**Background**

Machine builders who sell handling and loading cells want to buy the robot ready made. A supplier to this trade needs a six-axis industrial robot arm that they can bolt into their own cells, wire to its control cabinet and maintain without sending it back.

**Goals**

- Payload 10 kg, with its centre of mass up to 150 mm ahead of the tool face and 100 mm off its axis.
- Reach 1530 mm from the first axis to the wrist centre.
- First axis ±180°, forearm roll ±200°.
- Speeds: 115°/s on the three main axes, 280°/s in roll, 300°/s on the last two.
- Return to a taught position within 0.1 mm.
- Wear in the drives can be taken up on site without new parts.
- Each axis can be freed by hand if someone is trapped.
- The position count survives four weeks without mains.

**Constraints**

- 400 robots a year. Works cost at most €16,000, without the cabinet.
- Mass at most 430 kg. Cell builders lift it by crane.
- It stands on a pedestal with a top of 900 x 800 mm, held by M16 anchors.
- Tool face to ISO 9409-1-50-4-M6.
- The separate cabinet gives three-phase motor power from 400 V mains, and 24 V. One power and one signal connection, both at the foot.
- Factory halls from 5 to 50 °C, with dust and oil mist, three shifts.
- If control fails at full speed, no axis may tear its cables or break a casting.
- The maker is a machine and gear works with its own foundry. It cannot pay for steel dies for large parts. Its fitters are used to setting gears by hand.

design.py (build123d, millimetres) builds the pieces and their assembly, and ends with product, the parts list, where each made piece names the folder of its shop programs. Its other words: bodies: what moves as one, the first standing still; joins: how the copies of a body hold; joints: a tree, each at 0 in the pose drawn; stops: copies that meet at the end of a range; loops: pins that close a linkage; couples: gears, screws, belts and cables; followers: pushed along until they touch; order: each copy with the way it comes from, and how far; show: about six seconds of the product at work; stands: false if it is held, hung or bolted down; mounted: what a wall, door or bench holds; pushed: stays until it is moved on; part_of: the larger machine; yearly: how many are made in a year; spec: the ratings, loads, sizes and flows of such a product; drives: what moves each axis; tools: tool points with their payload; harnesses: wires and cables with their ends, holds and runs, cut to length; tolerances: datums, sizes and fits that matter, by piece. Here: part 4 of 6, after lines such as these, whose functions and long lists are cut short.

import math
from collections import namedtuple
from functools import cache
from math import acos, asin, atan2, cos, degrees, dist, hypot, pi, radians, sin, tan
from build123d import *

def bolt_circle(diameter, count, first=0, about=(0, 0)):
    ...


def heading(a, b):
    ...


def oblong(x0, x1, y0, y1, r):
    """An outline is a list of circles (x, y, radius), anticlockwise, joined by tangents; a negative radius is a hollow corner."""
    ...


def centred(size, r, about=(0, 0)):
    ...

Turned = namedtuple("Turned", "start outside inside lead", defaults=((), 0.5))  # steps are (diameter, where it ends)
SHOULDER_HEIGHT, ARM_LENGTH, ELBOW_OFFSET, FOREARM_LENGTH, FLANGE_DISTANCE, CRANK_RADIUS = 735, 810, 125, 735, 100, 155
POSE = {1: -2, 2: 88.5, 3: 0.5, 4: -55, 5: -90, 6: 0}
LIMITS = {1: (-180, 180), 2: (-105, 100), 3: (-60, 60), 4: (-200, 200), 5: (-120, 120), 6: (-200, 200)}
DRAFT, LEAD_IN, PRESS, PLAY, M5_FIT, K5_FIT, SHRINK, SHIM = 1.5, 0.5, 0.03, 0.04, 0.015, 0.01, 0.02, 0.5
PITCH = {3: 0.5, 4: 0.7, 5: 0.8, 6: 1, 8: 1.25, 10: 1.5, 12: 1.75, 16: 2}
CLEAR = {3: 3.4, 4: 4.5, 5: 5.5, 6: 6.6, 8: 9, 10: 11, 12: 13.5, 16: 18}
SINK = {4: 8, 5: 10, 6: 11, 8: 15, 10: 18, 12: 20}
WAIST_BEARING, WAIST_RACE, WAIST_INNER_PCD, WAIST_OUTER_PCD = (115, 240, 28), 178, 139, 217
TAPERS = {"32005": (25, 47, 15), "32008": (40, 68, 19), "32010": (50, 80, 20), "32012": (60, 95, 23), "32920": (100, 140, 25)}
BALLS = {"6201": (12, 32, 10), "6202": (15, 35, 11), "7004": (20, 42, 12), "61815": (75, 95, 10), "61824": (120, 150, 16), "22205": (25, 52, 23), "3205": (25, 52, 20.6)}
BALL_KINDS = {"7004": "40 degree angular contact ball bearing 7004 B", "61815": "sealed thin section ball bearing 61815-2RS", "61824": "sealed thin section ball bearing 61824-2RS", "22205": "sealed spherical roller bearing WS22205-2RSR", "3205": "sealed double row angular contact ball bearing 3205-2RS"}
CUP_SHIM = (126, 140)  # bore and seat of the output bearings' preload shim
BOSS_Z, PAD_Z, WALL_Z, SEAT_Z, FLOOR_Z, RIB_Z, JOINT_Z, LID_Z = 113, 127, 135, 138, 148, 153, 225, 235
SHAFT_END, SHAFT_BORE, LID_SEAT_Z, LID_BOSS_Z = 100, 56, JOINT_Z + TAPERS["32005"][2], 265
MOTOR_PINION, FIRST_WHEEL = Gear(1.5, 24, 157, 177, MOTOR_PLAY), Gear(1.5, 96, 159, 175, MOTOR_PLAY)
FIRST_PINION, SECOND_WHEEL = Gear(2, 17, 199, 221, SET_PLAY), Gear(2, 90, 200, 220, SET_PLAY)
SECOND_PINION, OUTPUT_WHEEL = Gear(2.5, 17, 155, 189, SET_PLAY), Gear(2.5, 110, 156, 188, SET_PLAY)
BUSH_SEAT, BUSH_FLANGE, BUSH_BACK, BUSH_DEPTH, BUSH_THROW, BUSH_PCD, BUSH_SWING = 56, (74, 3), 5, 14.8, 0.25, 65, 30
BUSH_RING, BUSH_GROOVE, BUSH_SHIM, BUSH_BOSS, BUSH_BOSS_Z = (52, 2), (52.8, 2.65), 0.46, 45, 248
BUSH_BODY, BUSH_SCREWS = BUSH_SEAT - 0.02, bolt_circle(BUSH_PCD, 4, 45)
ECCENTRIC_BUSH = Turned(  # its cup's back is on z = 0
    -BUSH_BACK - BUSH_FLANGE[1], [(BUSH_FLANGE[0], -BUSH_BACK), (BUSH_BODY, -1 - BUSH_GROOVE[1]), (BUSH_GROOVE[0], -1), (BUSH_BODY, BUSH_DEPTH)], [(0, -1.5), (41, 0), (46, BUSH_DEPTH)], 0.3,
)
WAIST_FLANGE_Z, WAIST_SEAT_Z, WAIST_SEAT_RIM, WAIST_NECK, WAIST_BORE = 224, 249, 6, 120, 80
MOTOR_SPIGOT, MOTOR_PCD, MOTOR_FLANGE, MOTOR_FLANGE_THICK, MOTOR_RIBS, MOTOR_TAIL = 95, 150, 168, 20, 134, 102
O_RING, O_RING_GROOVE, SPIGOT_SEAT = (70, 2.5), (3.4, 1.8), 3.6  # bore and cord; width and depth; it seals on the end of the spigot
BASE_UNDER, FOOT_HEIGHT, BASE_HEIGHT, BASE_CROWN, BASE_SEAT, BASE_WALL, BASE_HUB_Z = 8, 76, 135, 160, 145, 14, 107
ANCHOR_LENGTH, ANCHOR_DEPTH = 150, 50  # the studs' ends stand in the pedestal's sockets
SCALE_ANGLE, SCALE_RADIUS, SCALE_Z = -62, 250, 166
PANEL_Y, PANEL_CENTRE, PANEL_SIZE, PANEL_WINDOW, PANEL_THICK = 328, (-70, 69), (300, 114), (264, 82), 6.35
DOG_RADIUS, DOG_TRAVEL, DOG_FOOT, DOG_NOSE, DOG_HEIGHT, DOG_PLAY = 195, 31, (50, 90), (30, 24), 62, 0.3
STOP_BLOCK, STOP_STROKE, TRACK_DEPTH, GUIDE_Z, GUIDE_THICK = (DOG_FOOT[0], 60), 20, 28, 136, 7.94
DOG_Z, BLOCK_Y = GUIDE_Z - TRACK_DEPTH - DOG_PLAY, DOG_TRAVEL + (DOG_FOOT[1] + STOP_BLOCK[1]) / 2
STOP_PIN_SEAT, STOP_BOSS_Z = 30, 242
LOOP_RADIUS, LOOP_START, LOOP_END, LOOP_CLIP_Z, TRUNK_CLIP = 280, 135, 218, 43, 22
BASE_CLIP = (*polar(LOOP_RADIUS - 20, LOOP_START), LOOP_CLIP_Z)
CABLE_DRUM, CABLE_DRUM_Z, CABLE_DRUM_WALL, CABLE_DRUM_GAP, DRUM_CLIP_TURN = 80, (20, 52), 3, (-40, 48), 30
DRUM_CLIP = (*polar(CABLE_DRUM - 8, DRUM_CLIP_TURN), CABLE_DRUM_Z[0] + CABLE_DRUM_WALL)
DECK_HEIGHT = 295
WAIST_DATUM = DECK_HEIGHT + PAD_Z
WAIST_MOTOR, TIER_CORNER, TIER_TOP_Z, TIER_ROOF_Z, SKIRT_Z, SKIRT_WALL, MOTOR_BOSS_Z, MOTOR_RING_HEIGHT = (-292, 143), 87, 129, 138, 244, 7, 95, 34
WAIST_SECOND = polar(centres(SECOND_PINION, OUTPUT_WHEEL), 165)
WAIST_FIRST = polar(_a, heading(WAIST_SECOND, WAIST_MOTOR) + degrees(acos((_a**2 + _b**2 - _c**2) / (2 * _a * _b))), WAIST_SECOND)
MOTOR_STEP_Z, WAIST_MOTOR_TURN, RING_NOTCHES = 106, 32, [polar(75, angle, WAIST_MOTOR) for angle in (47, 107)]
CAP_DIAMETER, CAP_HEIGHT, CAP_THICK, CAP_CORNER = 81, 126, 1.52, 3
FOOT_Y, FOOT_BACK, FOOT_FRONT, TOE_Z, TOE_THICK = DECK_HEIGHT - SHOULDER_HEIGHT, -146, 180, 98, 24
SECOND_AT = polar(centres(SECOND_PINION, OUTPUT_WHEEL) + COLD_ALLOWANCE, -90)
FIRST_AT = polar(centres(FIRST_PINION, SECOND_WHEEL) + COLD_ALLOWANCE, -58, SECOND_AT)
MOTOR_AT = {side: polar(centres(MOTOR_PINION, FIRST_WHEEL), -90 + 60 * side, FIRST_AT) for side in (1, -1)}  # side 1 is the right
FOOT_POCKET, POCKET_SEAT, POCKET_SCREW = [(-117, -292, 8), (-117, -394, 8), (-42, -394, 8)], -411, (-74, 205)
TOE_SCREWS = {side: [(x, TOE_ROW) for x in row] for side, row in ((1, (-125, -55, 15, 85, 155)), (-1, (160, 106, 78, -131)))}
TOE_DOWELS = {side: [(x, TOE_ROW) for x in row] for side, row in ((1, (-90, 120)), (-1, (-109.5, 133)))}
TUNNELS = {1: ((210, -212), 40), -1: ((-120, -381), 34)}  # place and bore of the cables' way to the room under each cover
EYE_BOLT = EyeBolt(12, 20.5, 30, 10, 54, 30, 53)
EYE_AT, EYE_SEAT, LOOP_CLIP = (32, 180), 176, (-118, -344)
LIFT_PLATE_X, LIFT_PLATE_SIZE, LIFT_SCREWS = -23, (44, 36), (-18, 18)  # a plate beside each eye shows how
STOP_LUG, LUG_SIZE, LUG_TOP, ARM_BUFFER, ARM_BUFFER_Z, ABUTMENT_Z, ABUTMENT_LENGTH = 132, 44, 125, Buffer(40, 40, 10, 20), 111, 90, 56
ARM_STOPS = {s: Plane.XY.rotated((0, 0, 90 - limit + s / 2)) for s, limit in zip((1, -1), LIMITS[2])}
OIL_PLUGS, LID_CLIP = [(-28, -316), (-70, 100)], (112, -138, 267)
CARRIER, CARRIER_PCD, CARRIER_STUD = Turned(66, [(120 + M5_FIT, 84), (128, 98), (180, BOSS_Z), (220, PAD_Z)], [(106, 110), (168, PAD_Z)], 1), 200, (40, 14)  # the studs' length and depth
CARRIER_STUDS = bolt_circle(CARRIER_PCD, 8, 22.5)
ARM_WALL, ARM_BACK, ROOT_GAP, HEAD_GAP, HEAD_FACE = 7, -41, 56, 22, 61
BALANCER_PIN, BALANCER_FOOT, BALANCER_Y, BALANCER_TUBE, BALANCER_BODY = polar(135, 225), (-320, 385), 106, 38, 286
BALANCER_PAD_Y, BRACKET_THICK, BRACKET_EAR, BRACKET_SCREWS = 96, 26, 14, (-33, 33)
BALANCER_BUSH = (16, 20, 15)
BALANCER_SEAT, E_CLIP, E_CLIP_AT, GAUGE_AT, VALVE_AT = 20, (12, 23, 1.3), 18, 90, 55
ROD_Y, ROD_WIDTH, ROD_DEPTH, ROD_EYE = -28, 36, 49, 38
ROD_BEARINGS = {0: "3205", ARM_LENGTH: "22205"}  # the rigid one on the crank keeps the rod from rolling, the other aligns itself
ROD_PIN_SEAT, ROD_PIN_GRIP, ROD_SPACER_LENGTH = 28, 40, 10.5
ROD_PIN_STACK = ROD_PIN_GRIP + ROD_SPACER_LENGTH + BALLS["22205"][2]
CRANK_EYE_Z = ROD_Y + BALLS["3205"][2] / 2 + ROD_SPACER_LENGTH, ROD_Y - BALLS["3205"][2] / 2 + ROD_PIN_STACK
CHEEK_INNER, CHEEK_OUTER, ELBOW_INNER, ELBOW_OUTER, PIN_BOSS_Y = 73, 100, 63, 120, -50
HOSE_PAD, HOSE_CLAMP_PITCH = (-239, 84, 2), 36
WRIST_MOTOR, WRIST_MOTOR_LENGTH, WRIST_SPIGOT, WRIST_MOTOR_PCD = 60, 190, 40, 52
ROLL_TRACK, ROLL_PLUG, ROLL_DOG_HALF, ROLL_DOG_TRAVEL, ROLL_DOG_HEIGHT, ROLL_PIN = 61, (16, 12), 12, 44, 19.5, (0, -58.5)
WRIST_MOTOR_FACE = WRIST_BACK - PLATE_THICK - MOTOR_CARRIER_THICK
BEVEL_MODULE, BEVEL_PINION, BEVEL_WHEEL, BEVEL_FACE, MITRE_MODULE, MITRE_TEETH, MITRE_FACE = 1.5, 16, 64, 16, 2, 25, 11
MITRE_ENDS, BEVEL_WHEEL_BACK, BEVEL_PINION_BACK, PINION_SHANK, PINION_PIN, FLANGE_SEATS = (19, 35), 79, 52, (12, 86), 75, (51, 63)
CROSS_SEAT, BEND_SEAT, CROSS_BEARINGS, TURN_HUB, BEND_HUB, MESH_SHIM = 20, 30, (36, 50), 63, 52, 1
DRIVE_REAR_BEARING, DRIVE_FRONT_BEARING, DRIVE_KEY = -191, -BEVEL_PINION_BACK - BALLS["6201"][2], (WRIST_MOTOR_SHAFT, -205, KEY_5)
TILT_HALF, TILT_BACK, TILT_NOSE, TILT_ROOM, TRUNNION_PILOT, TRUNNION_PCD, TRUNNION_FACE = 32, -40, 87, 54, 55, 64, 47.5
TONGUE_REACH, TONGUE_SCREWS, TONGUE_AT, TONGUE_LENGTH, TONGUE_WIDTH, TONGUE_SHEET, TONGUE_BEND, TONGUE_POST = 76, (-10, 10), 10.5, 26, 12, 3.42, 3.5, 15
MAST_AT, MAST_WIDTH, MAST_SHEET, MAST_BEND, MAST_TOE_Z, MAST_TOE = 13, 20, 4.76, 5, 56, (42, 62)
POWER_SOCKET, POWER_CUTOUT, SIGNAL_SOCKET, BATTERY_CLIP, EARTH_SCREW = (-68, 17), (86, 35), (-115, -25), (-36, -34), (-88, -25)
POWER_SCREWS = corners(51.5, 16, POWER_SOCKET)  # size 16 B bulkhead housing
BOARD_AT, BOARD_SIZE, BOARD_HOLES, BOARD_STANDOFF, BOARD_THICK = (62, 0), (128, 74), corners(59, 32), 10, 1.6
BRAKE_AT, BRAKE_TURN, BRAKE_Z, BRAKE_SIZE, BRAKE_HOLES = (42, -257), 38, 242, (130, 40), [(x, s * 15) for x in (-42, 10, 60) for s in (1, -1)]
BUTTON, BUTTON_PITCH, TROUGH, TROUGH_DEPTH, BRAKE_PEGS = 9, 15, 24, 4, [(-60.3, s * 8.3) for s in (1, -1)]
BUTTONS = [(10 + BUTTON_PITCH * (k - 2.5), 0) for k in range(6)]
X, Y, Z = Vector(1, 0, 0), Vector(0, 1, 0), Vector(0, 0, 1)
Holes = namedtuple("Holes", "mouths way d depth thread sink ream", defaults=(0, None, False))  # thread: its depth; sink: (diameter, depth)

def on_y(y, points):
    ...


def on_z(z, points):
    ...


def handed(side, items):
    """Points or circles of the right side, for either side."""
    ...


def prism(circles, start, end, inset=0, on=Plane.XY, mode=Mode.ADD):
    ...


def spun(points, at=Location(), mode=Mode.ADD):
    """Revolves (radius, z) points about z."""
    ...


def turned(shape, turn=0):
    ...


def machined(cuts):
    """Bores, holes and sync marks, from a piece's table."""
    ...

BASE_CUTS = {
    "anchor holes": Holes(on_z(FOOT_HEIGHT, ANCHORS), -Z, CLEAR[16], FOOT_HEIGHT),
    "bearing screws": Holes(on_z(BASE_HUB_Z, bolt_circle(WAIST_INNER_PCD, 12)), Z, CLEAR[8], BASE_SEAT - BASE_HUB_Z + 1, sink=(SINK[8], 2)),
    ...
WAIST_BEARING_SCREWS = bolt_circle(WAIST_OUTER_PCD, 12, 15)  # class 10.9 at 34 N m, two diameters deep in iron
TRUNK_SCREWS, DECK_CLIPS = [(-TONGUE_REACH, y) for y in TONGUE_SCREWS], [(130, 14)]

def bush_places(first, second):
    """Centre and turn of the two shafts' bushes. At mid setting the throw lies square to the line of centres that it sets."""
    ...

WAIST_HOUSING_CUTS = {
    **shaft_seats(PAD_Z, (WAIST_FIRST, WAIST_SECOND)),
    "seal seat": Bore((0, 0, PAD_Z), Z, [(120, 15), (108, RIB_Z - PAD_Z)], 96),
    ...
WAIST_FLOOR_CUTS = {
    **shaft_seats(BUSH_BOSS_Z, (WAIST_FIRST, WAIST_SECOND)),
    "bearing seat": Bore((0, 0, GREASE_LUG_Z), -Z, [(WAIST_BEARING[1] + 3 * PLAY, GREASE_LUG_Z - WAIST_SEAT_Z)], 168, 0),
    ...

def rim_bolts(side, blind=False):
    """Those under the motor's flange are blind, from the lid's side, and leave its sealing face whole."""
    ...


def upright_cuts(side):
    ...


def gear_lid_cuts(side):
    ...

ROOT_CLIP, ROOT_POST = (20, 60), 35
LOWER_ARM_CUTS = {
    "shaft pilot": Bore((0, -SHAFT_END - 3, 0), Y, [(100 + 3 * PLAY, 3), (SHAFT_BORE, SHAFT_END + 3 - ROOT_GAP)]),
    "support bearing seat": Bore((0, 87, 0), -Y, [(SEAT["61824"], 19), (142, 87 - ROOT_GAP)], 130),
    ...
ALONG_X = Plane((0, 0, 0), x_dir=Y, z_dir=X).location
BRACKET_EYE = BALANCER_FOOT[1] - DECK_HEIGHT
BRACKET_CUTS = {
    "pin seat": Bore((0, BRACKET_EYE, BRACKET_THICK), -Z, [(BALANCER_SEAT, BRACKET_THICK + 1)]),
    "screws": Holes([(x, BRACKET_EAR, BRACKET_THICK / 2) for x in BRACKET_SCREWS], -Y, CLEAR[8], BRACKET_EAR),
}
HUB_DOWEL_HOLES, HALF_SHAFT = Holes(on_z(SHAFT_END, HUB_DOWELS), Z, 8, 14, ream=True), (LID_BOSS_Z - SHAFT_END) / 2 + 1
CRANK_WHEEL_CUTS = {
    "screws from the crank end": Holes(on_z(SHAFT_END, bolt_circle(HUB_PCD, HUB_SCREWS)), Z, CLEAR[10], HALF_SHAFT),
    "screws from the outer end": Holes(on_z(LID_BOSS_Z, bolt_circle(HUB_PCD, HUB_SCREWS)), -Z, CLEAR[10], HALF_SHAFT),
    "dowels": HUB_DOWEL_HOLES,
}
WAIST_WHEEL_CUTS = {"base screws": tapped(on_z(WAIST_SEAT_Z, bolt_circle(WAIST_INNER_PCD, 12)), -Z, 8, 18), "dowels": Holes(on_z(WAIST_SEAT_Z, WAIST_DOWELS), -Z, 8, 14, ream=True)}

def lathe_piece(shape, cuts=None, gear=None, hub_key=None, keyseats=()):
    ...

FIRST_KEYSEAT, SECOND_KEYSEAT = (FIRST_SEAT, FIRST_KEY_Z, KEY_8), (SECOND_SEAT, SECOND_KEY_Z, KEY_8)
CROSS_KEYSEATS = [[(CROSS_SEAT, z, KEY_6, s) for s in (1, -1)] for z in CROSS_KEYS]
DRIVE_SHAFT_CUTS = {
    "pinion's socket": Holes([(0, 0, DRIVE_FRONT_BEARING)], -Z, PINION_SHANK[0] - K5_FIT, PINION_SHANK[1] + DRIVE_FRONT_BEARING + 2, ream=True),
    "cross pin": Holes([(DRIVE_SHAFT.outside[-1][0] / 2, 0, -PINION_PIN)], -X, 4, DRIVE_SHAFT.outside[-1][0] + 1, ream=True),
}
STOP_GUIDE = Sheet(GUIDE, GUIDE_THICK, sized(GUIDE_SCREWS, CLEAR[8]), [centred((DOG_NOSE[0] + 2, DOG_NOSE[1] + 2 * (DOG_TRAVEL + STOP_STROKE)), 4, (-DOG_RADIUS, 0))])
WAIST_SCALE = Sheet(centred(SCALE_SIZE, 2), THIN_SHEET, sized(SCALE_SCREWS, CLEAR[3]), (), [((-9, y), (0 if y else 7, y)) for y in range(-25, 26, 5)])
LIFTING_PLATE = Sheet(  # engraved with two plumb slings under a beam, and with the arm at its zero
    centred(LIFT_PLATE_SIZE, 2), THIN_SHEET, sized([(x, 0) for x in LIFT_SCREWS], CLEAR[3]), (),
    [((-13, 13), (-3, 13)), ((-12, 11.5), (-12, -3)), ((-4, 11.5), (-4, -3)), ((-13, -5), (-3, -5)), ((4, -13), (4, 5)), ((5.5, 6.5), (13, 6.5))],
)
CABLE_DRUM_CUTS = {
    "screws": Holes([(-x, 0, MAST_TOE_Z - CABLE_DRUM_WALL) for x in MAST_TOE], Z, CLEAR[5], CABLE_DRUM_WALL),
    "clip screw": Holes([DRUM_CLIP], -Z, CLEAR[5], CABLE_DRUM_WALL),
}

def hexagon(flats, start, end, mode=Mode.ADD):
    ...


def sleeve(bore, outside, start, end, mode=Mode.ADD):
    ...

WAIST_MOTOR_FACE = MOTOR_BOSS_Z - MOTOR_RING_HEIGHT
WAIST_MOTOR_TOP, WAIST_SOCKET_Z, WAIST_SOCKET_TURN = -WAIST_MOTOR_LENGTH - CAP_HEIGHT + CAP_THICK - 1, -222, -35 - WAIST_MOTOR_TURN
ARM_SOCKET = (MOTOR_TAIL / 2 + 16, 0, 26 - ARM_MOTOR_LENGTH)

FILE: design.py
def balancer_eye():
    prism([(0, 0, 15)], -7.5, 7.5, on=Plane.XZ)
    prism([(0, 0, BALANCER_BUSH[1] / 2)], -10, 10, on=Plane.XZ, mode=Mode.SUBTRACT)


def make_balancer_tube():
    r = BALANCER_TUBE / 2
    with BuildPart() as tube:
        spun([(0, 12), (6, 12), (6, 24), (r - 2, 34), (r, 38), (r, BALANCER_BODY - 2), (r - 2, BALANCER_BODY), (6.05, BALANCER_BODY), (6.05, 45), (0, 45)])
        spun([(0, r - 2), (6, r - 2), (6, r + 5), (14, r + 5), (14, r + 18), (12.5, r + 18), (12.5, r + 16), (0, r + 16)], Plane((0, 0, GAUGE_AT), z_dir=-X).location)  # gauge
        spun([(0, r - 2), (7, r - 2), (7, r + 6), (5, r + 6), (5, r + 18), (0, r + 18)], Plane((0, 0, VALVE_AT), z_dir=-X).location)  # filling valve under its cap
        balancer_eye()
    return tube.part


def make_balancer_rod():
    with BuildPart() as rod:
        sleeve(0, 12, -290, -12)
        balancer_eye()
    return rod.part


def make_balancer_bush():
    bore, outside, width = BALANCER_BUSH
    return lathe_piece(Turned(-width / 2, [(outside + PRESS, width / 2)], [(bore + PLAY, width / 2)], 0.3))


def make_buffer(size):
    return lathe_piece(Turned(-size.length, [(size.stud, 0), (size.d, size.height)]))


def make_stop_block():
    with BuildPart() as block:
        prism(centred(STOP_BLOCK, 9), 0, TRACK_DEPTH)
    return block.part


def make_stop_plug():
    return lathe_piece(Turned(0, [(ROLL_PLUG[0] + 2 * PLAY, ROLL_PLUG[1])]))


def make_brake_button():  # its plunger is drawn as one with its body
    with BuildPart() as button:
        prism(centred((12, 12), 1), 0, 7)
        turned(Turned(6, [(BUTTON, 15)], (), 1))
    return button.part


def make_cable_bush(bore):  # its ribs are drawn as a plain shank
    return lathe_piece(Turned(WALL_Z - RIB_Z, [(bore + 0.6, 0), (bore + 6, 2)], [(bore - 6, 2)]))


def make_o_ring(bore, cord):
    with BuildPart() as ring:
        Torus((bore + cord) / 2, cord / 2)
    return ring.part


def make_eye_bolt():
    d, length, collar, collar_height, ring, hole, height = EYE_BOLT
    wire = (ring - hole) / 2
    with BuildPart() as bolt:
        with Locations(Location((0, 0, height - ring / 2), (90, 0, 0))):
            Torus((ring - wire) / 2, wire / 2)
        split(bisect_by=Plane.XY)
        spun([(0, -length), (d / 2 - 1, -length), (d / 2, 1 - length), (d / 2, 0), (collar / 2, 0), (collar / 2, 0.45 * collar_height), (0.28 * wire, collar_height), (0, collar_height)])
    return bolt.part


def make_oil_plug():
    with BuildPart() as plug:
        turned(Turned(-9, [(12, 0), (17, 3)], (), 0.3))
        hexagon(6, -3, 3, Mode.SUBTRACT)
    return plug.part


def make_set_screw(d, length):
    with BuildPart() as plug:
        turned(Turned(-length, [(d, 0)]))
        hexagon(d / 2, -d / 2, 0, Mode.SUBTRACT)
    return plug.part


GREASE_NIPPLE_D = 6  # thread, major diameter
GREASE_NIPPLE_DEEP = 5.5  # length of the thread
GREASE_NIPPLE_AF = 7  # hexagon, across flats
GREASE_NIPPLE_BODY = 3  # height of the hexagon
GREASE_NIPPLE_ANGLE = 0  # the head's lean from the thread's axis
GREASE_NIPPLE_Z = 3  # height at which the head's axis leaves the thread's
GREASE_NIPPLE_OUT = 0  # along the head's axis to its foot
GREASE_NIPPLE_HEAD = 6.5  # diameter of the head's bead, which the coupler grips


def make_grease_nipple_nipple():
    lean = math.radians(GREASE_NIPPLE_ANGLE)
    along = (math.sin(lean), 0, math.cos(lean))
    with BuildPart() as nipple:
        Cylinder(GREASE_NIPPLE_D / 2, GREASE_NIPPLE_DEEP, align=(Align.CENTER, Align.CENTER, Align.MAX))
        chamfer(nipple.edges().group_by(Axis.Z)[0], 0.6)
        with BuildSketch():
            RegularPolygon(GREASE_NIPPLE_AF / 2, 6, major_radius=False, rotation=30)  # a flat faces +x
        extrude(amount=GREASE_NIPPLE_BODY)
        with BuildSketch(Plane(origin=(0, 0, GREASE_NIPPLE_Z), x_dir=(along[2], 0, -along[0]), z_dir=(0, -1, 0))):  # half the head
            f = GREASE_NIPPLE_OUT
            Polygon((0, 0), (3, 0), (3, f), (2.45, f + 1.4), (2.45, f + 2.8), (GREASE_NIPPLE_HEAD / 2, f + 3.8), (GREASE_NIPPLE_HEAD / 2, f + 4.9), (1.6, f + 7.5), (0, f + 7.5), align=None)
        revolve(axis=Axis((0, 0, GREASE_NIPPLE_Z), along))
        with Locations(Plane(origin=(0, 0, GREASE_NIPPLE_Z), x_dir=(along[2], 0, -along[0]), z_dir=along).offset(GREASE_NIPPLE_OUT + 7.5)):
            Cylinder(1, 1, mode=Mode.SUBTRACT)
            with Locations((0, 0, -0.9)):
                Sphere(0.9)  # the ball that closes it
        with Locations((0, 0, -GREASE_NIPPLE_DEEP)):
            Cylinder(1.25, GREASE_NIPPLE_DEEP + GREASE_NIPPLE_Z, align=(Align.CENTER, Align.CENTER, Align.MIN), mode=Mode.SUBTRACT)
    return nipple.part


def make_hole_plug(d, head):  # its barbed ribs are drawn as a plain shank
    return lathe_piece(Turned(-5, [(d + 0.5, 0), (head, 2)]))


def make_hose_clamp():  # its two halves are drawn as one
    with BuildPart() as clamp:
        prism(centred((50, 26), 3), 0, 30)
        prism([(0, 15, 10)], -13, 13, on=Plane.XZ, mode=Mode.SUBTRACT)
        machined({"screws": Holes([(s * HOSE_CLAMP_PITCH / 2, 0, 30) for s in (1, -1)], -Z, CLEAR[4], 30, sink=(SINK[4], 5))})
    return clamp.part


CLIP_WALL = 2.3


def clip_eye(bore):
    return bore / 2 + CLIP_WALL + 6.5, 0, bore / 2 + CLIP_WALL + 0.2


def make_cable_clip(bore):
    x, _, z = clip_eye(bore)
    with BuildPart() as clip:
        prism(oblong(-6, x, -6, 6, 3), 0, 1.6)
        prism([(x, z, bore / 2 + CLIP_WALL)], -7, 7, on=Plane.XZ)
        prism([(x, z, bore / 2)], -7, 7, on=Plane.XZ, mode=Mode.SUBTRACT)
        Hole(CLEAR[5] / 2)
    return clip.part


def make_standoff(d, flats, length, stud):
    with BuildPart() as post:
        hexagon(flats, 0, length)
        sleeve(0, d, length - 10, length, Mode.SUBTRACT)
        if stud:
            sleeve(0, d, -stud, 0)
    return post.part


POWER_BACK, PIN_PITCH, SIGNAL_BACK, BATTERY, BATTERY_LENGTH = -16, 7, -14, 22, 46


def make_power_socket():
    with BuildPart() as socket:
        prism(centred((113, 43), 5), 0, 4)
        prism(centred((93, 43), 6), 4, 29)
        prism(centred((84, 34), 3), 14, 29, mode=Mode.SUBTRACT)
        prism(centred((82, 32), 3), POWER_BACK, 0)
        with Locations(*[(x - POWER_SOCKET[0], y - POWER_SOCKET[1]) for x, y in POWER_SCREWS]):
            Hole(CLEAR[4] / 2)
        with Locations((0, 0, 14)), GridLocations(PIN_PITCH, PIN_PITCH, 10, 4):
            Hole(1.2, 8)
    return socket.part


def make_signal_socket():
    with BuildPart() as socket:
        sleeve(0, 16, SIGNAL_BACK, 0)
        hexagon(19, 0, 4)
        sleeve(11, 15, 4, 13)
    return socket.part


def make_battery():
    return lathe_piece(Turned(-BATTERY_LENGTH / 2, [(BATTERY, BATTERY_LENGTH / 2)]))


# ======== Places, bodies and order of assembly
PLACES, BODIES, JOINS, BOUGHT, JOINTS, COUPLES, CLIPS = {}, {"base": []}, [], {}, [], [], {}


def frame(origin, x, z):
    return Plane(origin, x_dir=x, z_dir=z).location


def point(at, *p):
    return [round(v, 3) for v in (at * Pos(*p or (0, 0, 0))).position]


def along(at, way=Z):
    return [round(v, 6) for v in (at * Pos(way)).position - at.position]


FLIP = Rot(180, 0, 0)
STAND = Pos(0, 0, ANCHOR_DEPTH)
BASE, WAIST = STAND * Rot(0, 0, -POSE[1]), STAND * frame((0, 0, WAIST_DATUM), X, -Z)
MAST = STAND * Pos(0, 0, DECK_HEIGHT) * Rot(0, 0, 180)
SIDE = {side: STAND * frame((0, 0, SHOULDER_HEIGHT), side * X, -side * Y) for side in (1, -1)}
ARM = STAND * Pos(0, 0, SHOULDER_HEIGHT) * Rot(0, POSE[2], 0)
CRANK = ARM * Rot(0, POSE[3], 0) * frame((0, 0, 0), -X, Y)
ROD = CRANK * Pos(CRANK_RADIUS, 0, ROD_Y) * Rot(0, 0, 90 - POSE[3])
ELBOW = ARM * Pos(0, 0, ARM_LENGTH) * Rot(0, POSE[3], 0)
FOREARM = ELBOW * Pos(0, 0, ELBOW_OFFSET) * Rot(POSE[4], 0, 0)
WRIST = FOREARM * Pos(FOREARM_LENGTH, 0, 0)
TILT = WRIST * Rot(0, POSE[5], 0)
PANEL = BASE * frame((PANEL_CENTRE[0], PANEL_Y, PANEL_CENTRE[1]), -X, Y)


def copy(piece, body, at, pressed_to=None, **bought):
    PLACES.setdefault(piece, []).append(at)
    name = f"{piece}-{len(PLACES[piece])}"
    BODIES.setdefault(body, []).append(name)
    if bought:
        BOUGHT[piece] = bought
    if pressed_to:
        JOINS.append([name, pressed_to, "press"])
    return name


def place_of(name):
    piece, _, number = name.rpartition("-")
    return PLACES[piece][int(number) - 1]


def put(names, way=None, travel=0, at=None, path=None):
    """One step; way and path are in the first copy's own frame unless another is given."""
    names = [names] if isinstance(names, str) else names
    at = at or place_of(names[0])
    if path:
        return [{"put": names, "path": [along(at, Vector(move)) for move in path]}]
    return [{"put": names, "from": along(at, way), "travel": travel} if way else {"put": names}]


def unit(name, steps, *move, **more):
    return [{"group": name, "steps": steps}] + put("@" + name, *move, **more)


def screws(body, at, seats, out, d, length, button=False, **more):
    """Screws whose heads face out."""
    piece = f"{'Button screw' if button else 'Screw'} M{d}x{length}"
    names = [copy(piece, body, at * Plane(seat, z_dir=out).location, bought=f"{'ISO7380' if button else 'ISO4762'} M{d}x{length}", finish="blackened steel") for seat in seats]
    return put(names, out, length + 8, at, **more)


def screws_in(body, at, holes, d, length, button=False):
    return screws(body, at, [Vector(mouth) + holes.way * (holes.sink[1] if holes.sink else 0) for mouth in holes.mouths], -holes.way, d, length, button)


def nuts(body, at, seats, d):
    return put([copy(f"Nut M{d}", body, at * Pos(seat), bought=f"ISO4032 M{d}") for seat in seats], Z, 12)


def dowels(body, at, holes, into, length=20, depth=10):
    return put([copy(f"Dowel {holes.d}x{length}", body, at * Plane(Vector(mouth) + holes.way * depth, z_dir=-holes.way).location, into, bought=f"ISO2338 {holes.d}x{length}") for mouth in holes.mouths], Z, length + 4)


def steel(name, **more):
    return dict(bought=name, material="bearing steel 100Cr6", finish="ground steel", **more)


def cup_shim(at):
    """The shim behind one cup of a pair is picked to set the preload."""
    return put(copy("Cup shim %gx%g" % CUP_SHIM, "stand", at * Pos(0, 0, -SHIM), bought="shim ring %g x %g x %g" % (*CUP_SHIM, SHIM), material="spring steel"), Z, 90)


def cup(size, body, at, housing):
    return put(copy(f"Bearing {size} cup", body, at, housing, **steel("taper roller bearing %s, %g x %g x %g" % (size, *TAPERS[size]))), Z, 90)


def cone(size, body, at, shaft, travel=70, way=-Z):
    return put(copy(f"Bearing {size} cone", body, at, shaft, **steel("taper roller bearing %s, %g x %g x %g" % (size, *TAPERS[size]))), way, travel)


def ball_bearing(size, at, outer, inner, way, travel):
    """outer and inner: the body and the copy that each ring sits in."""
    entry = steel("%s, %g x %g x %g" % (BALL_KINDS[size], *BALLS[size])) if size in BALL_KINDS else dict(bought=f"BEARING {size}")
    return put([copy(f"Bearing {size} {ring} ring", body, at, seat, **entry) for ring, (body, seat) in (("outer", outer), ("inner", inner))], way, travel)


def seal(size, body, at, housing, way=-Z):
    return put(copy("Shaft seal %gx%gx%g" % size, body, at, housing, bought="rotary shaft seal %g x %g x %g, type A, nbr" % size, material="rubber NBR", finish="black rubber"), way, 60)


def key(body, shaft, seat, **way):
    d, z, size, *opposite = seat
    name, turn = "%gx%gx%g" % size[:3], 180 * (opposite == [-1])
    return put(copy(f"Key {name}", body, place_of(shaft) * Rot(0, 0, turn) * Pos(d / 2 - size.shaft_depth, 0, z), bought=f"parallel key DIN6885 A {name}", material="steel C45"), X, 10, **way)


def shim(body, at, size, way, travel):
    """Picked, or ground, to suit. A mesh shim is a pack, drawn as one; to take up wear, a thin ring goes from under a bevel wheel's hub to under its end washer."""
    pack = ", as a pack of one ring of 0.8 and four of 0.05" * (size[2] == MESH_SHIM)
    return put(copy("Shim %gx%gx%g" % size, body, at, bought="shim ring %g x %g x %g" % size + pack, material="spring steel"), way, travel)


def male(d, length, start=0, pitch=None):
    return {"male": True, "d": d, "pitch": pitch or PITCH[d], "from": [0, 0, start], "to": [0, 0, start - length]}


def female(d, start, end, at=(0, 0), pitch=None):
    return {"male": False, "d": d, "pitch": pitch or PITCH[d], "from": [*at, start], "to": [*at, end]}


def sunk_seats(at, holes):
    """A frame on the floor of each counterbore, with z outward."""
    return [at * Plane(Vector(mouth) + holes.way * (holes.sink[1] if holes.sink else 0), z_dir=-holes.way).location for mouth in holes.mouths]


def oil_plugs(at, holes):
    return put([copy("Oil plug", "stand", seat, bought="screw plug M12 with sealing ring", material="steel C45", finish="zinc steel", threads=[male(12, 9)]) for seat in sunk_seats(at, holes)], Z, 12)


def grease_plugs(body, at, holes):
    return put([copy("Grease plug", body, seat, bought="ISO4026 M8x8", finish="blackened steel") for seat in sunk_seats(at, holes)], Z, 16)

def hole_plugs(body, at, holes, into):
    return put([copy(f"Hole plug {holes.d}", body, seat, into, bought=f"ribbed push-in hole plug {holes.d} mm", material="TPE", finish="black plastic") for seat in sunk_seats(at, holes)], Z, 10)


def polyurethane(name, **more):
    return dict(bought=f"polyurethane {name}, 95 Shore A", material="TPU", finish="black rubber", **more)


def buffers(body, at, holes, size):
    entry = polyurethane("stop buffer %g x %g with stud M%g x %g" % size, threads=[male(size.stud, size.length)])
    return put([copy("Buffer %gx%g" % size[:2], body, seat, **entry) for seat in sunk_seats(at, holes)], Z, size.length + 2)


def cable_clip(role, body, at, bore=15, screw=10):
    name = copy(f"Cable clip {bore}", body, at, bought=f"cushioned latching loop clip for {bore} mm, M5, which opens while screwed down", material="steel DC01", finish="black rubber", grams=0.6 * bore)
    CLIPS[role] = name, bore
    return put(name, Z, 20) + screws(body, at, [(0, 0, 1.6)], Z, 5, screw)


def standoffs(body, places, length):
    entry = dict(bought=f"hexagon standoff M5 x {length}, male and female", material="free-cutting steel 11SMnPb30", finish="zinc steel", threads=[male(5, 8), female(5, length, length - 10)])
    return put([copy(f"Standoff M5x{length}", body, at, **entry) for at in places], Z, 12)


def hose_clamp(at):
    name = copy("Hose clamp", "elbow", at, bought="block clamp for a 20 mm hose, 50 x 26 x 30", material="PP", finish="white plastic")
    return put(name, Z, 20) + screws("elbow", at, [(s * HOSE_CLAMP_PITCH / 2, 0, 25) for s in (1, -1)], Z, 4, 30)


def end_washer(body, at, outside, d=5, thick=1.5, length=10):
    name = copy(f"End washer {d}x{outside}", body, at, bought=f"shaft end washer {d + 0.3:g} x {outside} x {thick}", material="steel C45", finish="blackened steel")
    return put(name, Z, 5) + screws(body, at, [(0, 0, thick)], Z, d, length, d < 8)


def lid(piece, body, at, sheet, d, length, **more):
    return put(copy(piece, body, at), Z, 20, **more) + screws(body, at, [(x, y, sheet.thick) for x, y, _ in sheet.holes], Z, d, length, True, **more)


def hinge(name, on, moves, at, way=Z, axis=None):
    JOINTS.append({"name": name, "type": "hinge", "on": on, "moves": moves, "at": point(at), "axis": along(at, way)})
    if axis:  # while one axis runs, the other drives hold theirs still
        JOINTS[-1] |= {"range": [limit - POSE[axis] for limit in LIMITS[axis]], "after": {f"axis {other}": 0 for other in LIMITS if other != axis}}


def couple(follows, drive, ratio, *between):
    COUPLES.append({"follows": follows, "drive": drive, "ratio": ratio, "between": list(between)})


def meshed(angle, a, gear_a, b, gear_b):
    """The turn of a gear at b that meshes with one at a."""
    return heading(a, b) + 180 + (180 - (angle - heading(a, b)) * gear_a.teeth) / gear_b.teeth


hinge("axis 1", "base", "stand", STAND * Pos(0, 0, BASE_SEAT + WAIST_BEARING[2] / 2), axis=1)
hinge("axis 2", "stand", "lower arm", ARM, Y, 2)
hinge("axis 3", "lower arm", "elbow", ELBOW, Y, 3)
hinge("axis 4", "elbow", "forearm", FOREARM, X, 4)
hinge("axis 5", "forearm", "tilt", TILT, Y, 5)
hinge("axis 6", "tilt", "flange", TILT * Pos(FLANGE_SEATS[1], 0, 0), X, 6)
hinge("crank", "stand", "crank", CRANK * Pos(0, 0, OUTPUT_WHEEL.start))
hinge("rod", "crank", "rod", ROD)


class Train:
    """One of the three main gear trains. at: its frame; places: second shaft, first shaft, motor; turn: the output wheel's."""

    def __init__(self, name, at, places, turn, drive, sense, wheel):
        self.name, self.at, self.places, self.output, self.names, self.flanges = name, at, places, (drive, sense, wheel), {}, []
        second = meshed(turn, (0, 0), OUTPUT_WHEEL, places[0], SECOND_PINION)
        first = meshed(second, places[0], SECOND_WHEEL, places[1], FIRST_PINION)
        turns = second, first, meshed(first, places[1], FIRST_WHEEL, places[2], MOTOR_PINION)
        self.frames = {role: at * Pos(*place) * Rot(0, 0, angle) for role, place, angle in zip(("second", "first", "rotor"), places, turns)}
        for role, where in self.frames.items():
            hinge(f"{name} {role}", "stand", f"{name} {role}", where * Pos(0, 0, RIB_Z))

    def seat(self, place, in_lid):
        return self.at * (Pos(*place, LID_SEAT_Z) * FLIP if in_lid else Pos(*place, SEAT_Z))

    def bushes(self, in_lid):
        """Each gets its cup and O-ring on the bench, and slides in from outside."""
        steps, shafts = [], self.places[1::-1]
        for place, (centre, turn) in zip(shafts, bush_places(*shafts)):
            at = self.seat(centre, in_lid) * Rot(0, 0, -turn if in_lid else turn)
            bush = copy("Eccentric bush", "stand", at)
            ring = copy("Bush O-ring", "stand", at * Pos(0, 0, ECCENTRIC_BUSH.outside[1][1] + BUSH_GROOVE[1] / 2), bought="ORING %gx%g" % BUSH_RING, material="rubber NBR")
            if in_lid:
                steps += put(copy("Bush shim", "stand", at * Pos(0, 0, -BUSH_BACK)), -Z, 12)
            steps += unit(bush.lower(), put(bush) + cup("32005", "stand", self.seat(place, in_lid), bush) + put(ring, Z, 22), -Z, 60, at)
            self.flanges.append(at)
        return steps

    def lock(self):
        """With the case shut, the meshes are gauged at the output wheel and set, and only then are the bushes clamped."""
        return [step for at in self.flanges for step in screws("stand", at, on_z(ECCENTRIC_BUSH.start, BUSH_SCREWS), -Z, 4, 12, True)]

    def shaft(self, role, way=Z):
        body, at, first = f"{self.name} {role}", self.frames[role], role == "first"
        shaft = copy(f"{role.title()} shaft", body, at)
        self.names[role] = shaft, copy(f"{role.title()} wheel", body, at, shaft)
        steps = put(shaft) + key(body, shaft, FIRST_KEYSEAT if first else SECOND_KEYSEAT) + put(self.names[role][1], -Z if first else Z, 45)
        for in_lid in (False,) if first else (False, True):
            steps += cone("32005", body, self.seat(self.places[first], in_lid), shaft, 20)
        return unit(body + " shaft", steps, way, 130, self.at)

    def gears(self, wheel):
        """The wheels overlap, so the second shaft goes in with the output wheel, and the first shaft's outer cone after them."""
        steps = self.shaft("first") + unit(f"{self.name} wheel and second shaft", wheel + self.shaft("second", Vector(self.places[0]).normalized()), Z, 140, self.at)
        return steps + cone("32005", f"{self.name} first", self.seat(self.places[1], True), self.names["first"][0], 20)

    def motor(self, kind, face, turn, entry, grams, **more):
        body = f"{self.name} rotor"
        stator = copy(f"{kind} motor", "stand", self.at * Pos(*self.places[2], face) * Rot(0, 0, turn), bought=entry, material="aluminium 6063-T6", finish="black paint", grams=grams, **more)
        rotor = copy(f"{kind} motor rotor", body, self.frames["rotor"] * Pos(0, 0, face), bought=entry, material="steel C45", finish="ground steel")
        pinion, (drive, sense, wheel), first, second = copy("Motor pinion", body, self.frames["rotor"], rotor), self.output, self.names["first"], self.names["second"]
        couple(f"{self.name} second", drive, -sense * OUTPUT_WHEEL.teeth / SECOND_PINION.teeth, second[0], wheel)
        couple(f"{self.name} first", f"{self.name} second", -SECOND_WHEEL.teeth / FIRST_PINION.teeth, first[0], second[1])
        couple(body, f"{self.name} first", -FIRST_WHEEL.teeth / MOTOR_PINION.teeth, pinion, first[1])
        return stator, put([stator, rotor]) + put(pinion, Z, 25)


def motor_plug(stator, seat):
    return put(copy("Motor plug", "stand", place_of(stator) * seat, stator, bought="angled hybrid motor plug M23, 630 V, 17 pins, screened signal insert, leading earth, keyed", material="zinc", finish="black paint", grams=140), Z, 15)


def waist_steps():
    turn = POSE[1] - 30
    train = Train("waist", WAIST, (WAIST_SECOND, WAIST_FIRST, WAIST_MOTOR), turn, "axis 1", 1, "Waist wheel-1")
    housing, floor, base = copy("Waist housing", "stand", WAIST), copy("Waist floor", "stand", WAIST), copy("Base", "base", BASE)
    wheel = copy("Waist wheel", "base", WAIST * Rot(0, 0, turn))
    steps = put(housing) + train.bushes(False) + dowels("stand", WAIST, WAIST_HOUSING_CUTS["floor dowels"], housing) + train.gears(put(wheel))
    steps += unit("waist floor", put(floor) + oil_plugs(WAIST, WAIST_FLOOR_CUTS["drain"]), Z, 40, WAIST)
    steps += screws_in("stand", WAIST, WAIST_FLOOR_CUTS["rim screws"], 8, 25) + train.bushes(True) + train.lock()
    steps += put(copy("Grease way plug", "stand", sunk_seats(WAIST, WAIST_FLOOR_CUTS["grease way to the bearing"])[0] * Pos(0, 0, -1.5), bought="ISO4026 M5x6", finish="blackened steel"), Z, 10)
    steps += put(copy("Grease nipple", "stand", *sunk_seats(WAIST, WAIST_HOUSING_CUTS["grease nipple"]), bought="grease nipple M6, DIN 71412 A, straight", material="zinc steel", finish="zinc steel", grams=3.1, threads=[male(6, 5.5)]), Z, 12)
    steps += seal((160, 190, 15), "stand", WAIST * Pos(0, 0, WAIST_SEAT_Z - 1.5) * FLIP, floor) + seal((100, 120, 12), "stand", WAIST * Pos(0, 0, PAD_Z + 3), housing)
    entry, seat = "bolted crossed roller bearing 115 x 240 x 28, sealed on both sides, grease port in the outer ring, through holes, static 135 kN", STAND * Pos(0, 0, BASE_SEAT)
    steps += put([copy("Waist bearing outer ring", "stand", seat, **steel(entry, grams=3970)), copy("Waist bearing inner ring", "base", BASE * Pos(0, 0, BASE_SEAT), **steel(entry, grams=2830))], -Z, 20)
    steps += screws("stand", seat, on_z(8.6, WAIST_BEARING_SCREWS), -Z, 8, 35) + dowels("base", place_of(wheel), WAIST_WHEEL_CUTS["dowels"], wheel, 50, 11)
    scale = lid("Waist scale", "base", BASE * Rot(0, 0, SCALE_ANGLE) * Pos(SCALE_RADIUS, 0, SCALE_Z), WAIST_SCALE, 3, 8)
    steps += put(copy("Stop pin", "stand", WAIST * Pos(DOG_RADIUS, 0, STOP_BOSS_Z), housing), Z, 70) + oil_plugs(WAIST, WAIST_HOUSING_CUTS["oil filler"])
    dog = BASE * Pos(-DOG_RADIUS, 0, DOG_Z)
    JOINTS.append({"name": "stop dog", "type": "slide", "on": "base", "moves": "stop dog", "at": point(dog, 0, 0, TRACK_DEPTH / 2), "axis": along(dog, Y), "range": [-DOG_TRAVEL, DOG_TRAVEL]})
    blocks = [copy("Stop block", "base", dog * Pos(0, s * BLOCK_Y), **polyurethane("block %g x %g x %g" % (*STOP_BLOCK, TRACK_DEPTH))) for s in (-1, 1)]
    JOINS.extend([block, base, "glue"] for block in blocks)
    stop = put(blocks, Z, 60) + put(copy("Stop dog", "stop dog", dog), Z, 60) + lid("Stop guide", "base", BASE * Pos(0, 0, GUIDE_Z), STOP_GUIDE, 8, 25)
    steps += unit("foot", put(base) + scale + stop + cable_clip("base", "base", BASE * Pos(BASE_CLIP) * Rot(0, 0, LOOP_START) * FLIP, TRUNK_CLIP), -Z, 40, BASE) + screws_in("base", BASE, BASE_CUTS["bearing screws"], 8, 80)
    jacks = [copy("Hex screw M8x12", "stand", seat, bought="ISO4017 M8x12", finish=ORANGE) for seat in sunk_seats(WAIST, WAIST_HOUSING_CUTS["jacking screws of the ring"])]
    steps = unit("waist", steps, at=BASE) + put(jacks, Z, 25) + put(copy("Motor ring", "stand", WAIST * Pos(*WAIST_MOTOR, MOTOR_BOSS_Z) * Rot(0, 0, WAIST_MOTOR_TURN) * FLIP), Z, 20)
    entry = "AC servo motor 1.5 kW, 400 V, 4.8 N m, 3000 rpm, with FKM shaft seal for an oil bath, resolver, thermistor and 24 V brake 7 N m"
    stator, motor = train.motor("Waist", WAIST_MOTOR_FACE, WAIST_MOTOR_TURN, entry, 12800, threads=[female(6, WAIST_MOTOR_TOP, WAIST_MOTOR_TOP + 12)])
    at = place_of(stator)
    steps += unit("waist motor", motor, -Z, 130, at) + screws("stand", at, on_z(8 - MOTOR_FLANGE_THICK, bolt_circle(MOTOR_PCD, 4, 45)), -Z, 8, 60)
    cap = at * Pos(0, 0, WAIST_MOTOR_TOP - CAP_THICK)
    steps += put(copy("Motor cap", "stand", cap), -Z, CAP_HEIGHT + 5) + screws("stand", cap, [(0, 0, 0)], -Z, 6, 10, True)
    steps += motor_plug(stator, Rot(0, 0, WAIST_SOCKET_TURN) * frame((0, MOTOR_TAIL / 2 + 5, WAIST_SOCKET_Z), Z, Y) * Rot(0, 0, 25))
    steps += put(copy("Cable mast", "stand", MAST), path=[(-42, 0, 1), (0, 0, 260)]) + screws("stand", MAST, [(TONGUE_REACH, y, MAST_SHEET) for y in TONGUE_SCREWS], Z, 5, 12, True)
    clip = STAND * Pos(DRUM_CLIP)
    drum = put(copy("Cable drum", "stand", STAND)) + cable_clip("drum", "stand", clip * Rot(0, 0, DRUM_CLIP_TURN), TRUNK_CLIP) + nuts("stand", clip * FLIP, [(0, 0, CABLE_DRUM_WALL)], 5)
    return steps + unit("cable drum", drum, -Z, 55, STAND) + screws_in("stand", STAND, CABLE_DRUM_CUTS["screws"], 5, 10, True)


def upright_steps(side):
    """A closed gearbox, built on the bench."""
    at, hand, body, name = (SIDE[1], "Right", "lower arm", "shoulder") if side > 0 else (SIDE[-1], "Left", "crank", "crank")
    turn = -POSE[2] if side > 0 else POSE[2] + POSE[3]
    case, cover, wheel = copy(f"{hand} upright", "stand", at), copy(f"{hand} gear lid", "stand", at), copy(f"{name.title()} wheel", body, at * Rot(0, 0, turn))
    train = Train(name, at, [(side * x, y) for x, y in (SECOND_AT, FIRST_AT, MOTOR_AT[side])], turn, "axis 2" if side > 0 else "crank", -side, wheel)
    cuts, width = upright_cuts(side), TAPERS["32920"][2]
    inner, outer = at * Pos(0, 0, RIB_Z - width), at * Pos(0, 0, JOINT_Z + width) * FLIP
    steps = put(case) + train.bushes(False) + cup("32920", "stand", inner, case) + dowels("stand", at, cuts["lid dowels"], case)
    steps += train.gears(put(wheel) + cone("32920", body, inner, wheel) + cone("32920", body, outer, wheel))
    steps += unit(f"{name} lid", put(cover) + cup_shim(outer) + cup("32920", "stand", outer, cover) + oil_plugs(at, gear_lid_cuts(side)["oil plugs"]), Z, 50, at)
    steps += screws_in("stand", at, cuts["rim bolts"], 8, 100) + nuts("stand", at, on_z(LID_Z, rim_bolts(side)), 8)
    steps += screws("stand", at, on_z(LID_Z, rim_bolts(side, True)), Z, 8, 25) + train.bushes(True) + train.lock()
    steps += seal((100, 120, 12), "stand", at * Pos(0, 0, BOSS_Z + 1), case) + seal((100, 120, 12), "stand", at * Pos(0, 0, LID_BOSS_Z - 1) * FLIP, cover)
    place, bore = TUNNELS[side]
    steps += put(copy(f"Cable bush {bore}", "stand", at * Pos(*place, WALL_Z) * FLIP, case, bought=f"ribbed push-in cable grommet {bore} x {bore - 6}", material="rubber EPDM", finish="black rubber"), Z, 22)
    steps += lid("Lifting plate", "stand", at * frame((LIFT_PLATE_X, EYE_SEAT, EYE_AT[1]), X, Y), LIFTING_PLATE, 3, 8)
    eye = at * frame((EYE_AT[0], EYE_SEAT, EYE_AT[1]), X, Y) * Rot(0, 0, 30 * (side > 0))
    return train, steps + put(copy("Lifting eye", "stand", eye, bought="eye bolt DIN580 M12, 340 kg, steel C15E, zinc-plated", material="forged steel C15E", finish="zinc steel", threads=[male(EYE_BOLT.d, EYE_BOLT.length)]), Z, EYE_BOLT.length + 3)


def foot_steps(side):
    at, (x, z) = SIDE[side], POCKET_SCREW
    holes = Holes(on_y(FOOT_Y, handed(side, TOE_DOWELS[side])), -Y, 8, 14)
    steps = dowels("stand", at, holes, "Waist housing-1", 36) + screws("stand", at, on_y(FOOT_Y + TOE_THICK, handed(side, TOE_SCREWS[side])), Y, 10, 40)
    if side < 0:  # they come in from the front and from behind, past the motor
        ways = {name: [(0, 0, step["travel"]), (400, 0, 0) if place_of(name).position.X > 0 else (-400, -150, 0)] for step in steps for name in step["put"]}
        steps = [step for name, path in ways.items() for step in put(name, at=STAND, path=path)]
    return steps + screws("stand", at, [(side * x, POCKET_SEAT, z)], Y, 10, 45, path=[(0, 45.5, 0), (0, 0, 45)])


ROD_PINS = {"crank": CRANK * Pos(CRANK_RADIUS, 0, CRANK_EYE_Z[1]) * FLIP, "elbow": ELBOW * frame((-CRANK_RADIUS, 10 - CHEEK_OUTER, 0), X, Y)}


def rod_pin_steps(body, into):
    end = ROD_PINS[body] * Pos(0, 0, ROD_PIN_STACK)
    washer = copy("Pin washer", body, end, bought="large washer ISO 7093 M10", material="steel C45", finish="zinc steel")
    return put(copy("Rod pin", body, ROD_PINS[body], into), -Z, 75) + put(washer, Z, 15) + screws(body, end, [(0, 0, 2.5)], Z, 10, 20)


def arm_motor_steps(side, train):
    turn = heading(train.places[2], train.places[1]) + 180
    stator, motor = train.motor("Arm", PAD_Z, turn, "AC servo motor 2 kW, 400 V, 6.4 N m, 3000 rpm, with FKM shaft seal for an oil bath, resolver, thermistor and 24 V brake 12 N m", 10200)
    steps = put(copy("Motor O-ring", "stand", train.at * Pos(*train.places[2], PAD_Z + SPIGOT_SEAT + O_RING_GROOVE[1] / 2 - 0.05), bought="ORING %gx%g" % O_RING, material="rubber NBR"), -Z, 40)
    steps += unit(train.name + " motor", motor, -Z, 90, train.at) + screws("stand", place_of(stator), on_z(8 - MOTOR_FLANGE_THICK, bolt_circle(MOTOR_PCD, 4, 45)), -Z, 8, 25)
    return steps + motor_plug(stator, frame(ARM_SOCKET, -Y if side > 0 else Z, X))


def brake_board_steps():
    at = SIDE[-1] * Pos(*BRAKE_AT, BRAKE_Z) * Rot(0, 0, BRAKE_TURN)
    board = copy("Brake board", "stand", at)
    buttons = [copy("Brake button", "stand", at * Pos(x, y, BOARD_THICK), bought="sealed momentary push button for circuit boards, 12 x 12 x 15, 28 V 2 A", material="PA6", finish="black plastic", grams=2) for x, y in BUTTONS]
    JOINS.extend([button, board, "solder"] for button in buttons)
    return unit("brake board", put(board) + put(buttons, Z, 10), Z, 30, at) + screws("stand", at, on_z(BOARD_THICK, BRAKE_HOLES), Z, 3, 8, True)


def shoulder_steps():
    (right, right_box), (left, left_box) = upright_steps(1), upright_steps(-1)
    arm, crank, rod, carrier = copy("Lower arm", "lower arm", ARM), copy("Crank", "crank", CRANK), copy("Parallel rod", "rod", ROD), copy("Bearing carrier", "stand", SIDE[-1])
    length, depth = CARRIER_STUD
    left_box += put([copy("Carrier stud", "stand", SIDE[-1] * Pos(x, y, PAD_Z + depth - length) * FLIP, bought=f"ROD M8x{length}") for x, y in CARRIER_STUDS], Z, 45)
    left_box += put(copy("Crank pilot", "crank", CRANK, "Crank wheel-1"), -Z, 25) + dowels("crank", CRANK, HUB_DOWEL_HOLES, "Crank wheel-1") + arm_motor_steps(-1, left) + brake_board_steps()
    for s in ARM_STOPS:
        right_box += buffers("stand", SIDE[1], upright_cuts(1)[f"buffer {s}"], ARM_BUFFER)
    steps = unit("right upright", right_box + dowels("lower arm", place_of("Shoulder wheel-1"), HUB_DOWEL_HOLES, "Shoulder wheel-1"), Y, 40, SIDE[1]) + foot_steps(1)
    steps += cable_clip("loop", "stand", SIDE[1] * frame((*LOOP_CLIP, PAD_Z), -Y, -Z)) + cable_clip("deck", "stand", WAIST * frame((*DECK_CLIPS[0], PAD_Z), Y, -Z), 26)
    steps += cable_clip("lid", "stand", SIDE[1] * Pos(LID_CLIP) * Rot(0, 0, 45), 16) + arm_motor_steps(1, right)
    post = ARM * frame((ROOT_CLIP[0], -ROOT_GAP, ROOT_CLIP[1]), -X, Y)
    fitted = put(arm) + standoffs("lower arm", [post], ROOT_POST) + cable_clip("root", "lower arm", post * Pos(0, 0, ROOT_POST), 16)
    fitted += ball_bearing("61824", SIDE[-1] * Pos(0, 0, 68), ("lower arm", arm), ("stand", carrier), Z, 30)
    for s in (1, -1):
        fitted += hole_plugs("lower arm", ARM, LOWER_ARM_CUTS[f"accessory holes {s}"], arm)
    fitted += screws_in("lower arm", ARM, LOWER_ARM_CUTS["accessory screw"], 5, 6, True) + put(copy("Balancer pin", "lower arm", ARM * frame(*on_y(BALANCER_PAD_Y, [BALANCER_PIN]), X, Y), arm), Z, 30) + put(carrier, Z, 40)
    steps += unit("lower arm", fitted, Y, 40, ARM) + screws_in("lower arm", ARM, LOWER_ARM_CUTS["shaft screws"], 10, 50)
    steps += put(crank, path=[(0, 0, -46), (190, 0, 0)])  # the crank's hub lies in the carrier's bore until the pilot picks it up
    steps += unit("left upright", left_box, Z, 320, SIDE[-1]) + foot_steps(-1) + screws_in("crank", CRANK, CRANK_WHEEL_CUTS["screws from the outer end"], 10, 180)
    for x, y in CARRIER_STUDS:
        nut = copy("Flange nut M8", "stand", SIDE[-1] * Pos(x, y, BOSS_Z) * FLIP, bought="hexagon flange nut DIN 6923 M8", material="steel C45", finish="zinc steel", threads=[female(8, 0, 8)])
        steps += put(nut, at=SIDE[-1], path=[(0, 0, -12), (400, 0, -150) if x > abs(y) else (x / 8, y / 8, 0)])
    eyes = put(rod)
    for (x, size), body, on in zip(ROD_BEARINGS.items(), ROD_PINS, ("Rod pin-1", "Rod pin-2")):
        width = BALLS[size][2]
        eyes += ball_bearing(size, ROD * Pos(x, 0, -width / 2), ("rod", rod), (body, on), Z, 30) + circlip(52, "rod", ROD * Pos(x, 0, width / 2), rod)
        eyes += put(copy("Rod spacer", body, ROD_PINS[body] * Pos(0, 0, ROD_PIN_STACK - width - ROD_SPACER_LENGTH)), -Z, 20)
    return steps + balancer_steps() + unit("rod", eyes, -X, 80, ARM) + rod_pin_steps("crank", crank)


def circlip(bore, body, at, housing):
    name = copy(f"Circlip {bore}", body, at, bought=f"internal circlip DIN472 {bore}", material="spring steel", finish="blackened steel", flexible=True)
    JOINS.append([name, housing, "snap"])
    return put(name, Z, 30)


BALANCER_TOP = point(ARM, BALANCER_PIN[0], BALANCER_Y, BALANCER_PIN[1])


def balancer_steps():
    bracket = STAND * frame((BALANCER_FOOT[0], BALANCER_PAD_Y - BRACKET_THICK, DECK_HEIGHT), -X, Y)
    foot = point(STAND, BALANCER_FOOT[0], BALANCER_Y, BALANCER_FOOT[1])
    tube = Pos(foot) * Rot(0, 90 - heading(foot[::2], BALANCER_TOP[::2]), 0)
    hinge("balancer", "stand", "balancer tube", tube, Y)
    JOINTS.append({"name": "balancer stroke", "type": "slide", "on": "balancer tube", "moves": "balancer rod", "at": point(tube, 0, 0, BALANCER_BODY - 20), "axis": along(tube)})
    entry = "refillable nitrogen balancing cylinder for robots (tension gas spring 12/38 for continuous duty, renewable seals), stroke 200, 3300 N, with gauge, filling valve and eyes"
    halves = [copy("Balancer tube", "balancer tube", tube, bought=entry, material="mild steel S235", finish=ORANGE, grams=1200), copy("Balancer rod", "balancer rod", tube * Pos(0, 0, dist(foot, BALANCER_TOP)), bought=entry, material="steel C45", finish="chrome", grams=350)]
    post = copy("Balancer bracket", "stand", bracket)
    pin = copy("Balancer pin", "stand", bracket * Pos(0, BRACKET_EYE, BRACKET_THICK), post)
    steps = unit("balancer bracket", put(post) + put(pin, Z, 30), Y, 20, bracket) + screws_in("stand", bracket, BRACKET_CUTS["screws"], 8, 30)
    entry = dict(bought="maintenance-free plain bush %g x %g x %g, bronze with a PTFE fabric liner" % BALANCER_BUSH, material="phosphor bronze")
    bushes = [copy("Balancer bush", body, place_of(half) * Rot(90, 0, 0), half, **entry) for body, half in zip(("balancer tube", "balancer rod"), halves)]
    steps += unit("balancer", put(halves) + put(bushes, Z, 20), at=tube, path=[(0, 19.5, 0), (-250, 0, 0)])
    for body, pin in (("lower arm", "Balancer pin-1"), ("stand", pin)):
        clip = copy("E-clip 12", body, frame(point(place_of(pin), 0, 0, E_CLIP_AT), along(tube, X), Y), bought=f"DIN6799 {E_CLIP[0]}", finish="blackened steel")
        JOINS.append([clip, pin, "snap"])
        steps += put(clip, -X, 25)
    return steps


def wrist_motor(name, on, at, turn):
    """A geared servo with its pinion; at: its face, with z along the shaft."""
    entry = "AC servo motor 300 W, 400 V, 3000 rpm, with planetary gearbox 15:1 of 3 arcmin backlash, resolver, thermistor and 24 V brake 1.3 N m"
    hinge(name, on, name, at)
    stator = copy("Wrist motor", on, at, bought=entry, material="aluminium 6063-T6", finish="black paint", grams=2500, threads=[female(5, 0, -13, xy) for xy in bolt_circle(WRIST_MOTOR_PCD, 4, 45)])
    rotor = copy("Wrist motor shaft", name, at * Rot(0, 0, turn), bought=entry, material="steel C45", finish="ground steel")
    return put([stator, rotor]) + put(copy("Wrist pinion", name, place_of(rotor), rotor), Z, 18)


def tilt_steps():
    body, at = copy("Tilting body", "tilt", TILT), TILT * ALONG_X
    front, rear, turning = at * Pos(0, 0, FLANGE_SEATS[1]), at * Pos(0, 0, FLANGE_SEATS[0]) * FLIP, at * Rot(0, 0, POSE[6])
    flange = copy("Tool flange", "flange", turning)
    steps = put(body) + cup("32005", "tilt", front, body) + cup("32005", "tilt", rear, body) + cone("32005", "flange", front, flange, 30, Z) + seal((40, 52, 7), "tilt", at * Pos(0, 0, TILT_NOSE - 0.5) * FLIP, body)
    steps += put(flange, Z, 80) + put(copy("Cone spacer", "flange", at), -Z, 110) + cone("32005", "flange", rear, flange, 95, Z) + shim("flange", at * Pos(0, 0, MITRE_ENDS[1]), (CROSS_SEAT, 32, MESH_SHIM), -Z, 80)
    for seat in CROSS_KEYSEATS[0]:
        steps += key("flange", flange, seat, path=[(4, 0, 0), (0, 0, -80)])
    mitre = copy("Mitre gear", "flange", turning, flange, **lapped_gear(f"mitre gear, module {MITRE_MODULE}, {MITRE_TEETH} teeth, bore {CROSS_SEAT}"))
    return steps + put(mitre, -Z, 80) + end_washer("flange", at * Pos(0, 0, MITRE_ENDS[0]) * FLIP, 26, 8, 3, 20)


def lapped_gear(name):
    return dict(bought="hardened and lapped " + name, material="case-hardening steel 16MnCr5", finish="blackened steel")

def cross_shaft_steps(at, cross, trunnion):
    """The shaft runs in a pair of bearings, back to back, and goes in before its mitre gear."""
    body, (inner, outer), width = "cross shaft", CROSS_BEARINGS, BALLS["7004"][2]
    shaft = copy("Cross shaft", body, cross)
    steps = ball_bearing("7004", at * Pos(0, 0, inner), ("tilt", trunnion), (body, shaft), -Z, 25) + put(shaft, Z, 50)
    steps += shim(body, cross * Pos(0, 0, inner + width), (CROSS_SEAT, 26, outer - inner - width), Z, 35) + ball_bearing("7004", at * Pos(0, 0, outer), ("tilt", trunnion), (body, shaft), Z, 35)
    for z, way in ((TURN_HUB - MESH_SHIM, Z), (MITRE_ENDS[1], -Z)):
        steps += shim(body, cross * Pos(0, 0, z), (CROSS_SEAT, 26, MESH_SHIM), way, 20)
    for seat in sum(CROSS_KEYSEATS, []):
        steps += key(body, shaft, seat, path=[(4, 0, 0), (0, 0, -20 if seat[1] < inner else 20)])
    return steps + put(copy("Mitre gear", body, cross, shaft), -Z, 20) + end_washer(body, cross * Pos(0, 0, MITRE_ENDS[0]) * FLIP, 26)


def drive_shaft_steps(body, line, housing):
    """The bevel pinion's shank carries the front bearing, and is pressed and pinned into the shaft."""
    shaft = copy("Drive shaft", body, line)
    pinion = copy("Bevel pinion", body, line * FLIP, shaft, **lapped_gear(f"bevel pinion, module {BEVEL_MODULE}, {BEVEL_PINION} teeth, on a {PINION_SHANK[0]} mm shank"))
    steps = put(pinion) + ball_bearing("6201", line * Pos(0, 0, DRIVE_FRONT_BEARING), ("forearm", housing), (body, pinion), -Z, 40) + put(shaft, -Z, 30) + dowels(body, line, DRIVE_SHAFT_CUTS["cross pin"], shaft, 18, 18.5)
    steps += shim(body, line * Pos(0, 0, DRIVE_REAR_BEARING + BALLS["6202"][2]), (15, 21, MESH_SHIM), -Z, 40)
    steps += ball_bearing("6202", line * Pos(0, 0, DRIVE_REAR_BEARING), ("forearm", housing), (body, shaft), -Z, 40) + key(body, shaft, DRIVE_KEY)
    gear = copy("Wrist pinion", body, line * Pos(0, 0, WRIST_MOTOR_FACE), shaft)
    return pinion, gear, unit(body, steps, -Z, 200, line) + circlip(35, "forearm", line * Pos(0, 0, DRIVE_REAR_BEARING) * FLIP, housing) + put(gear, -Z, 25)
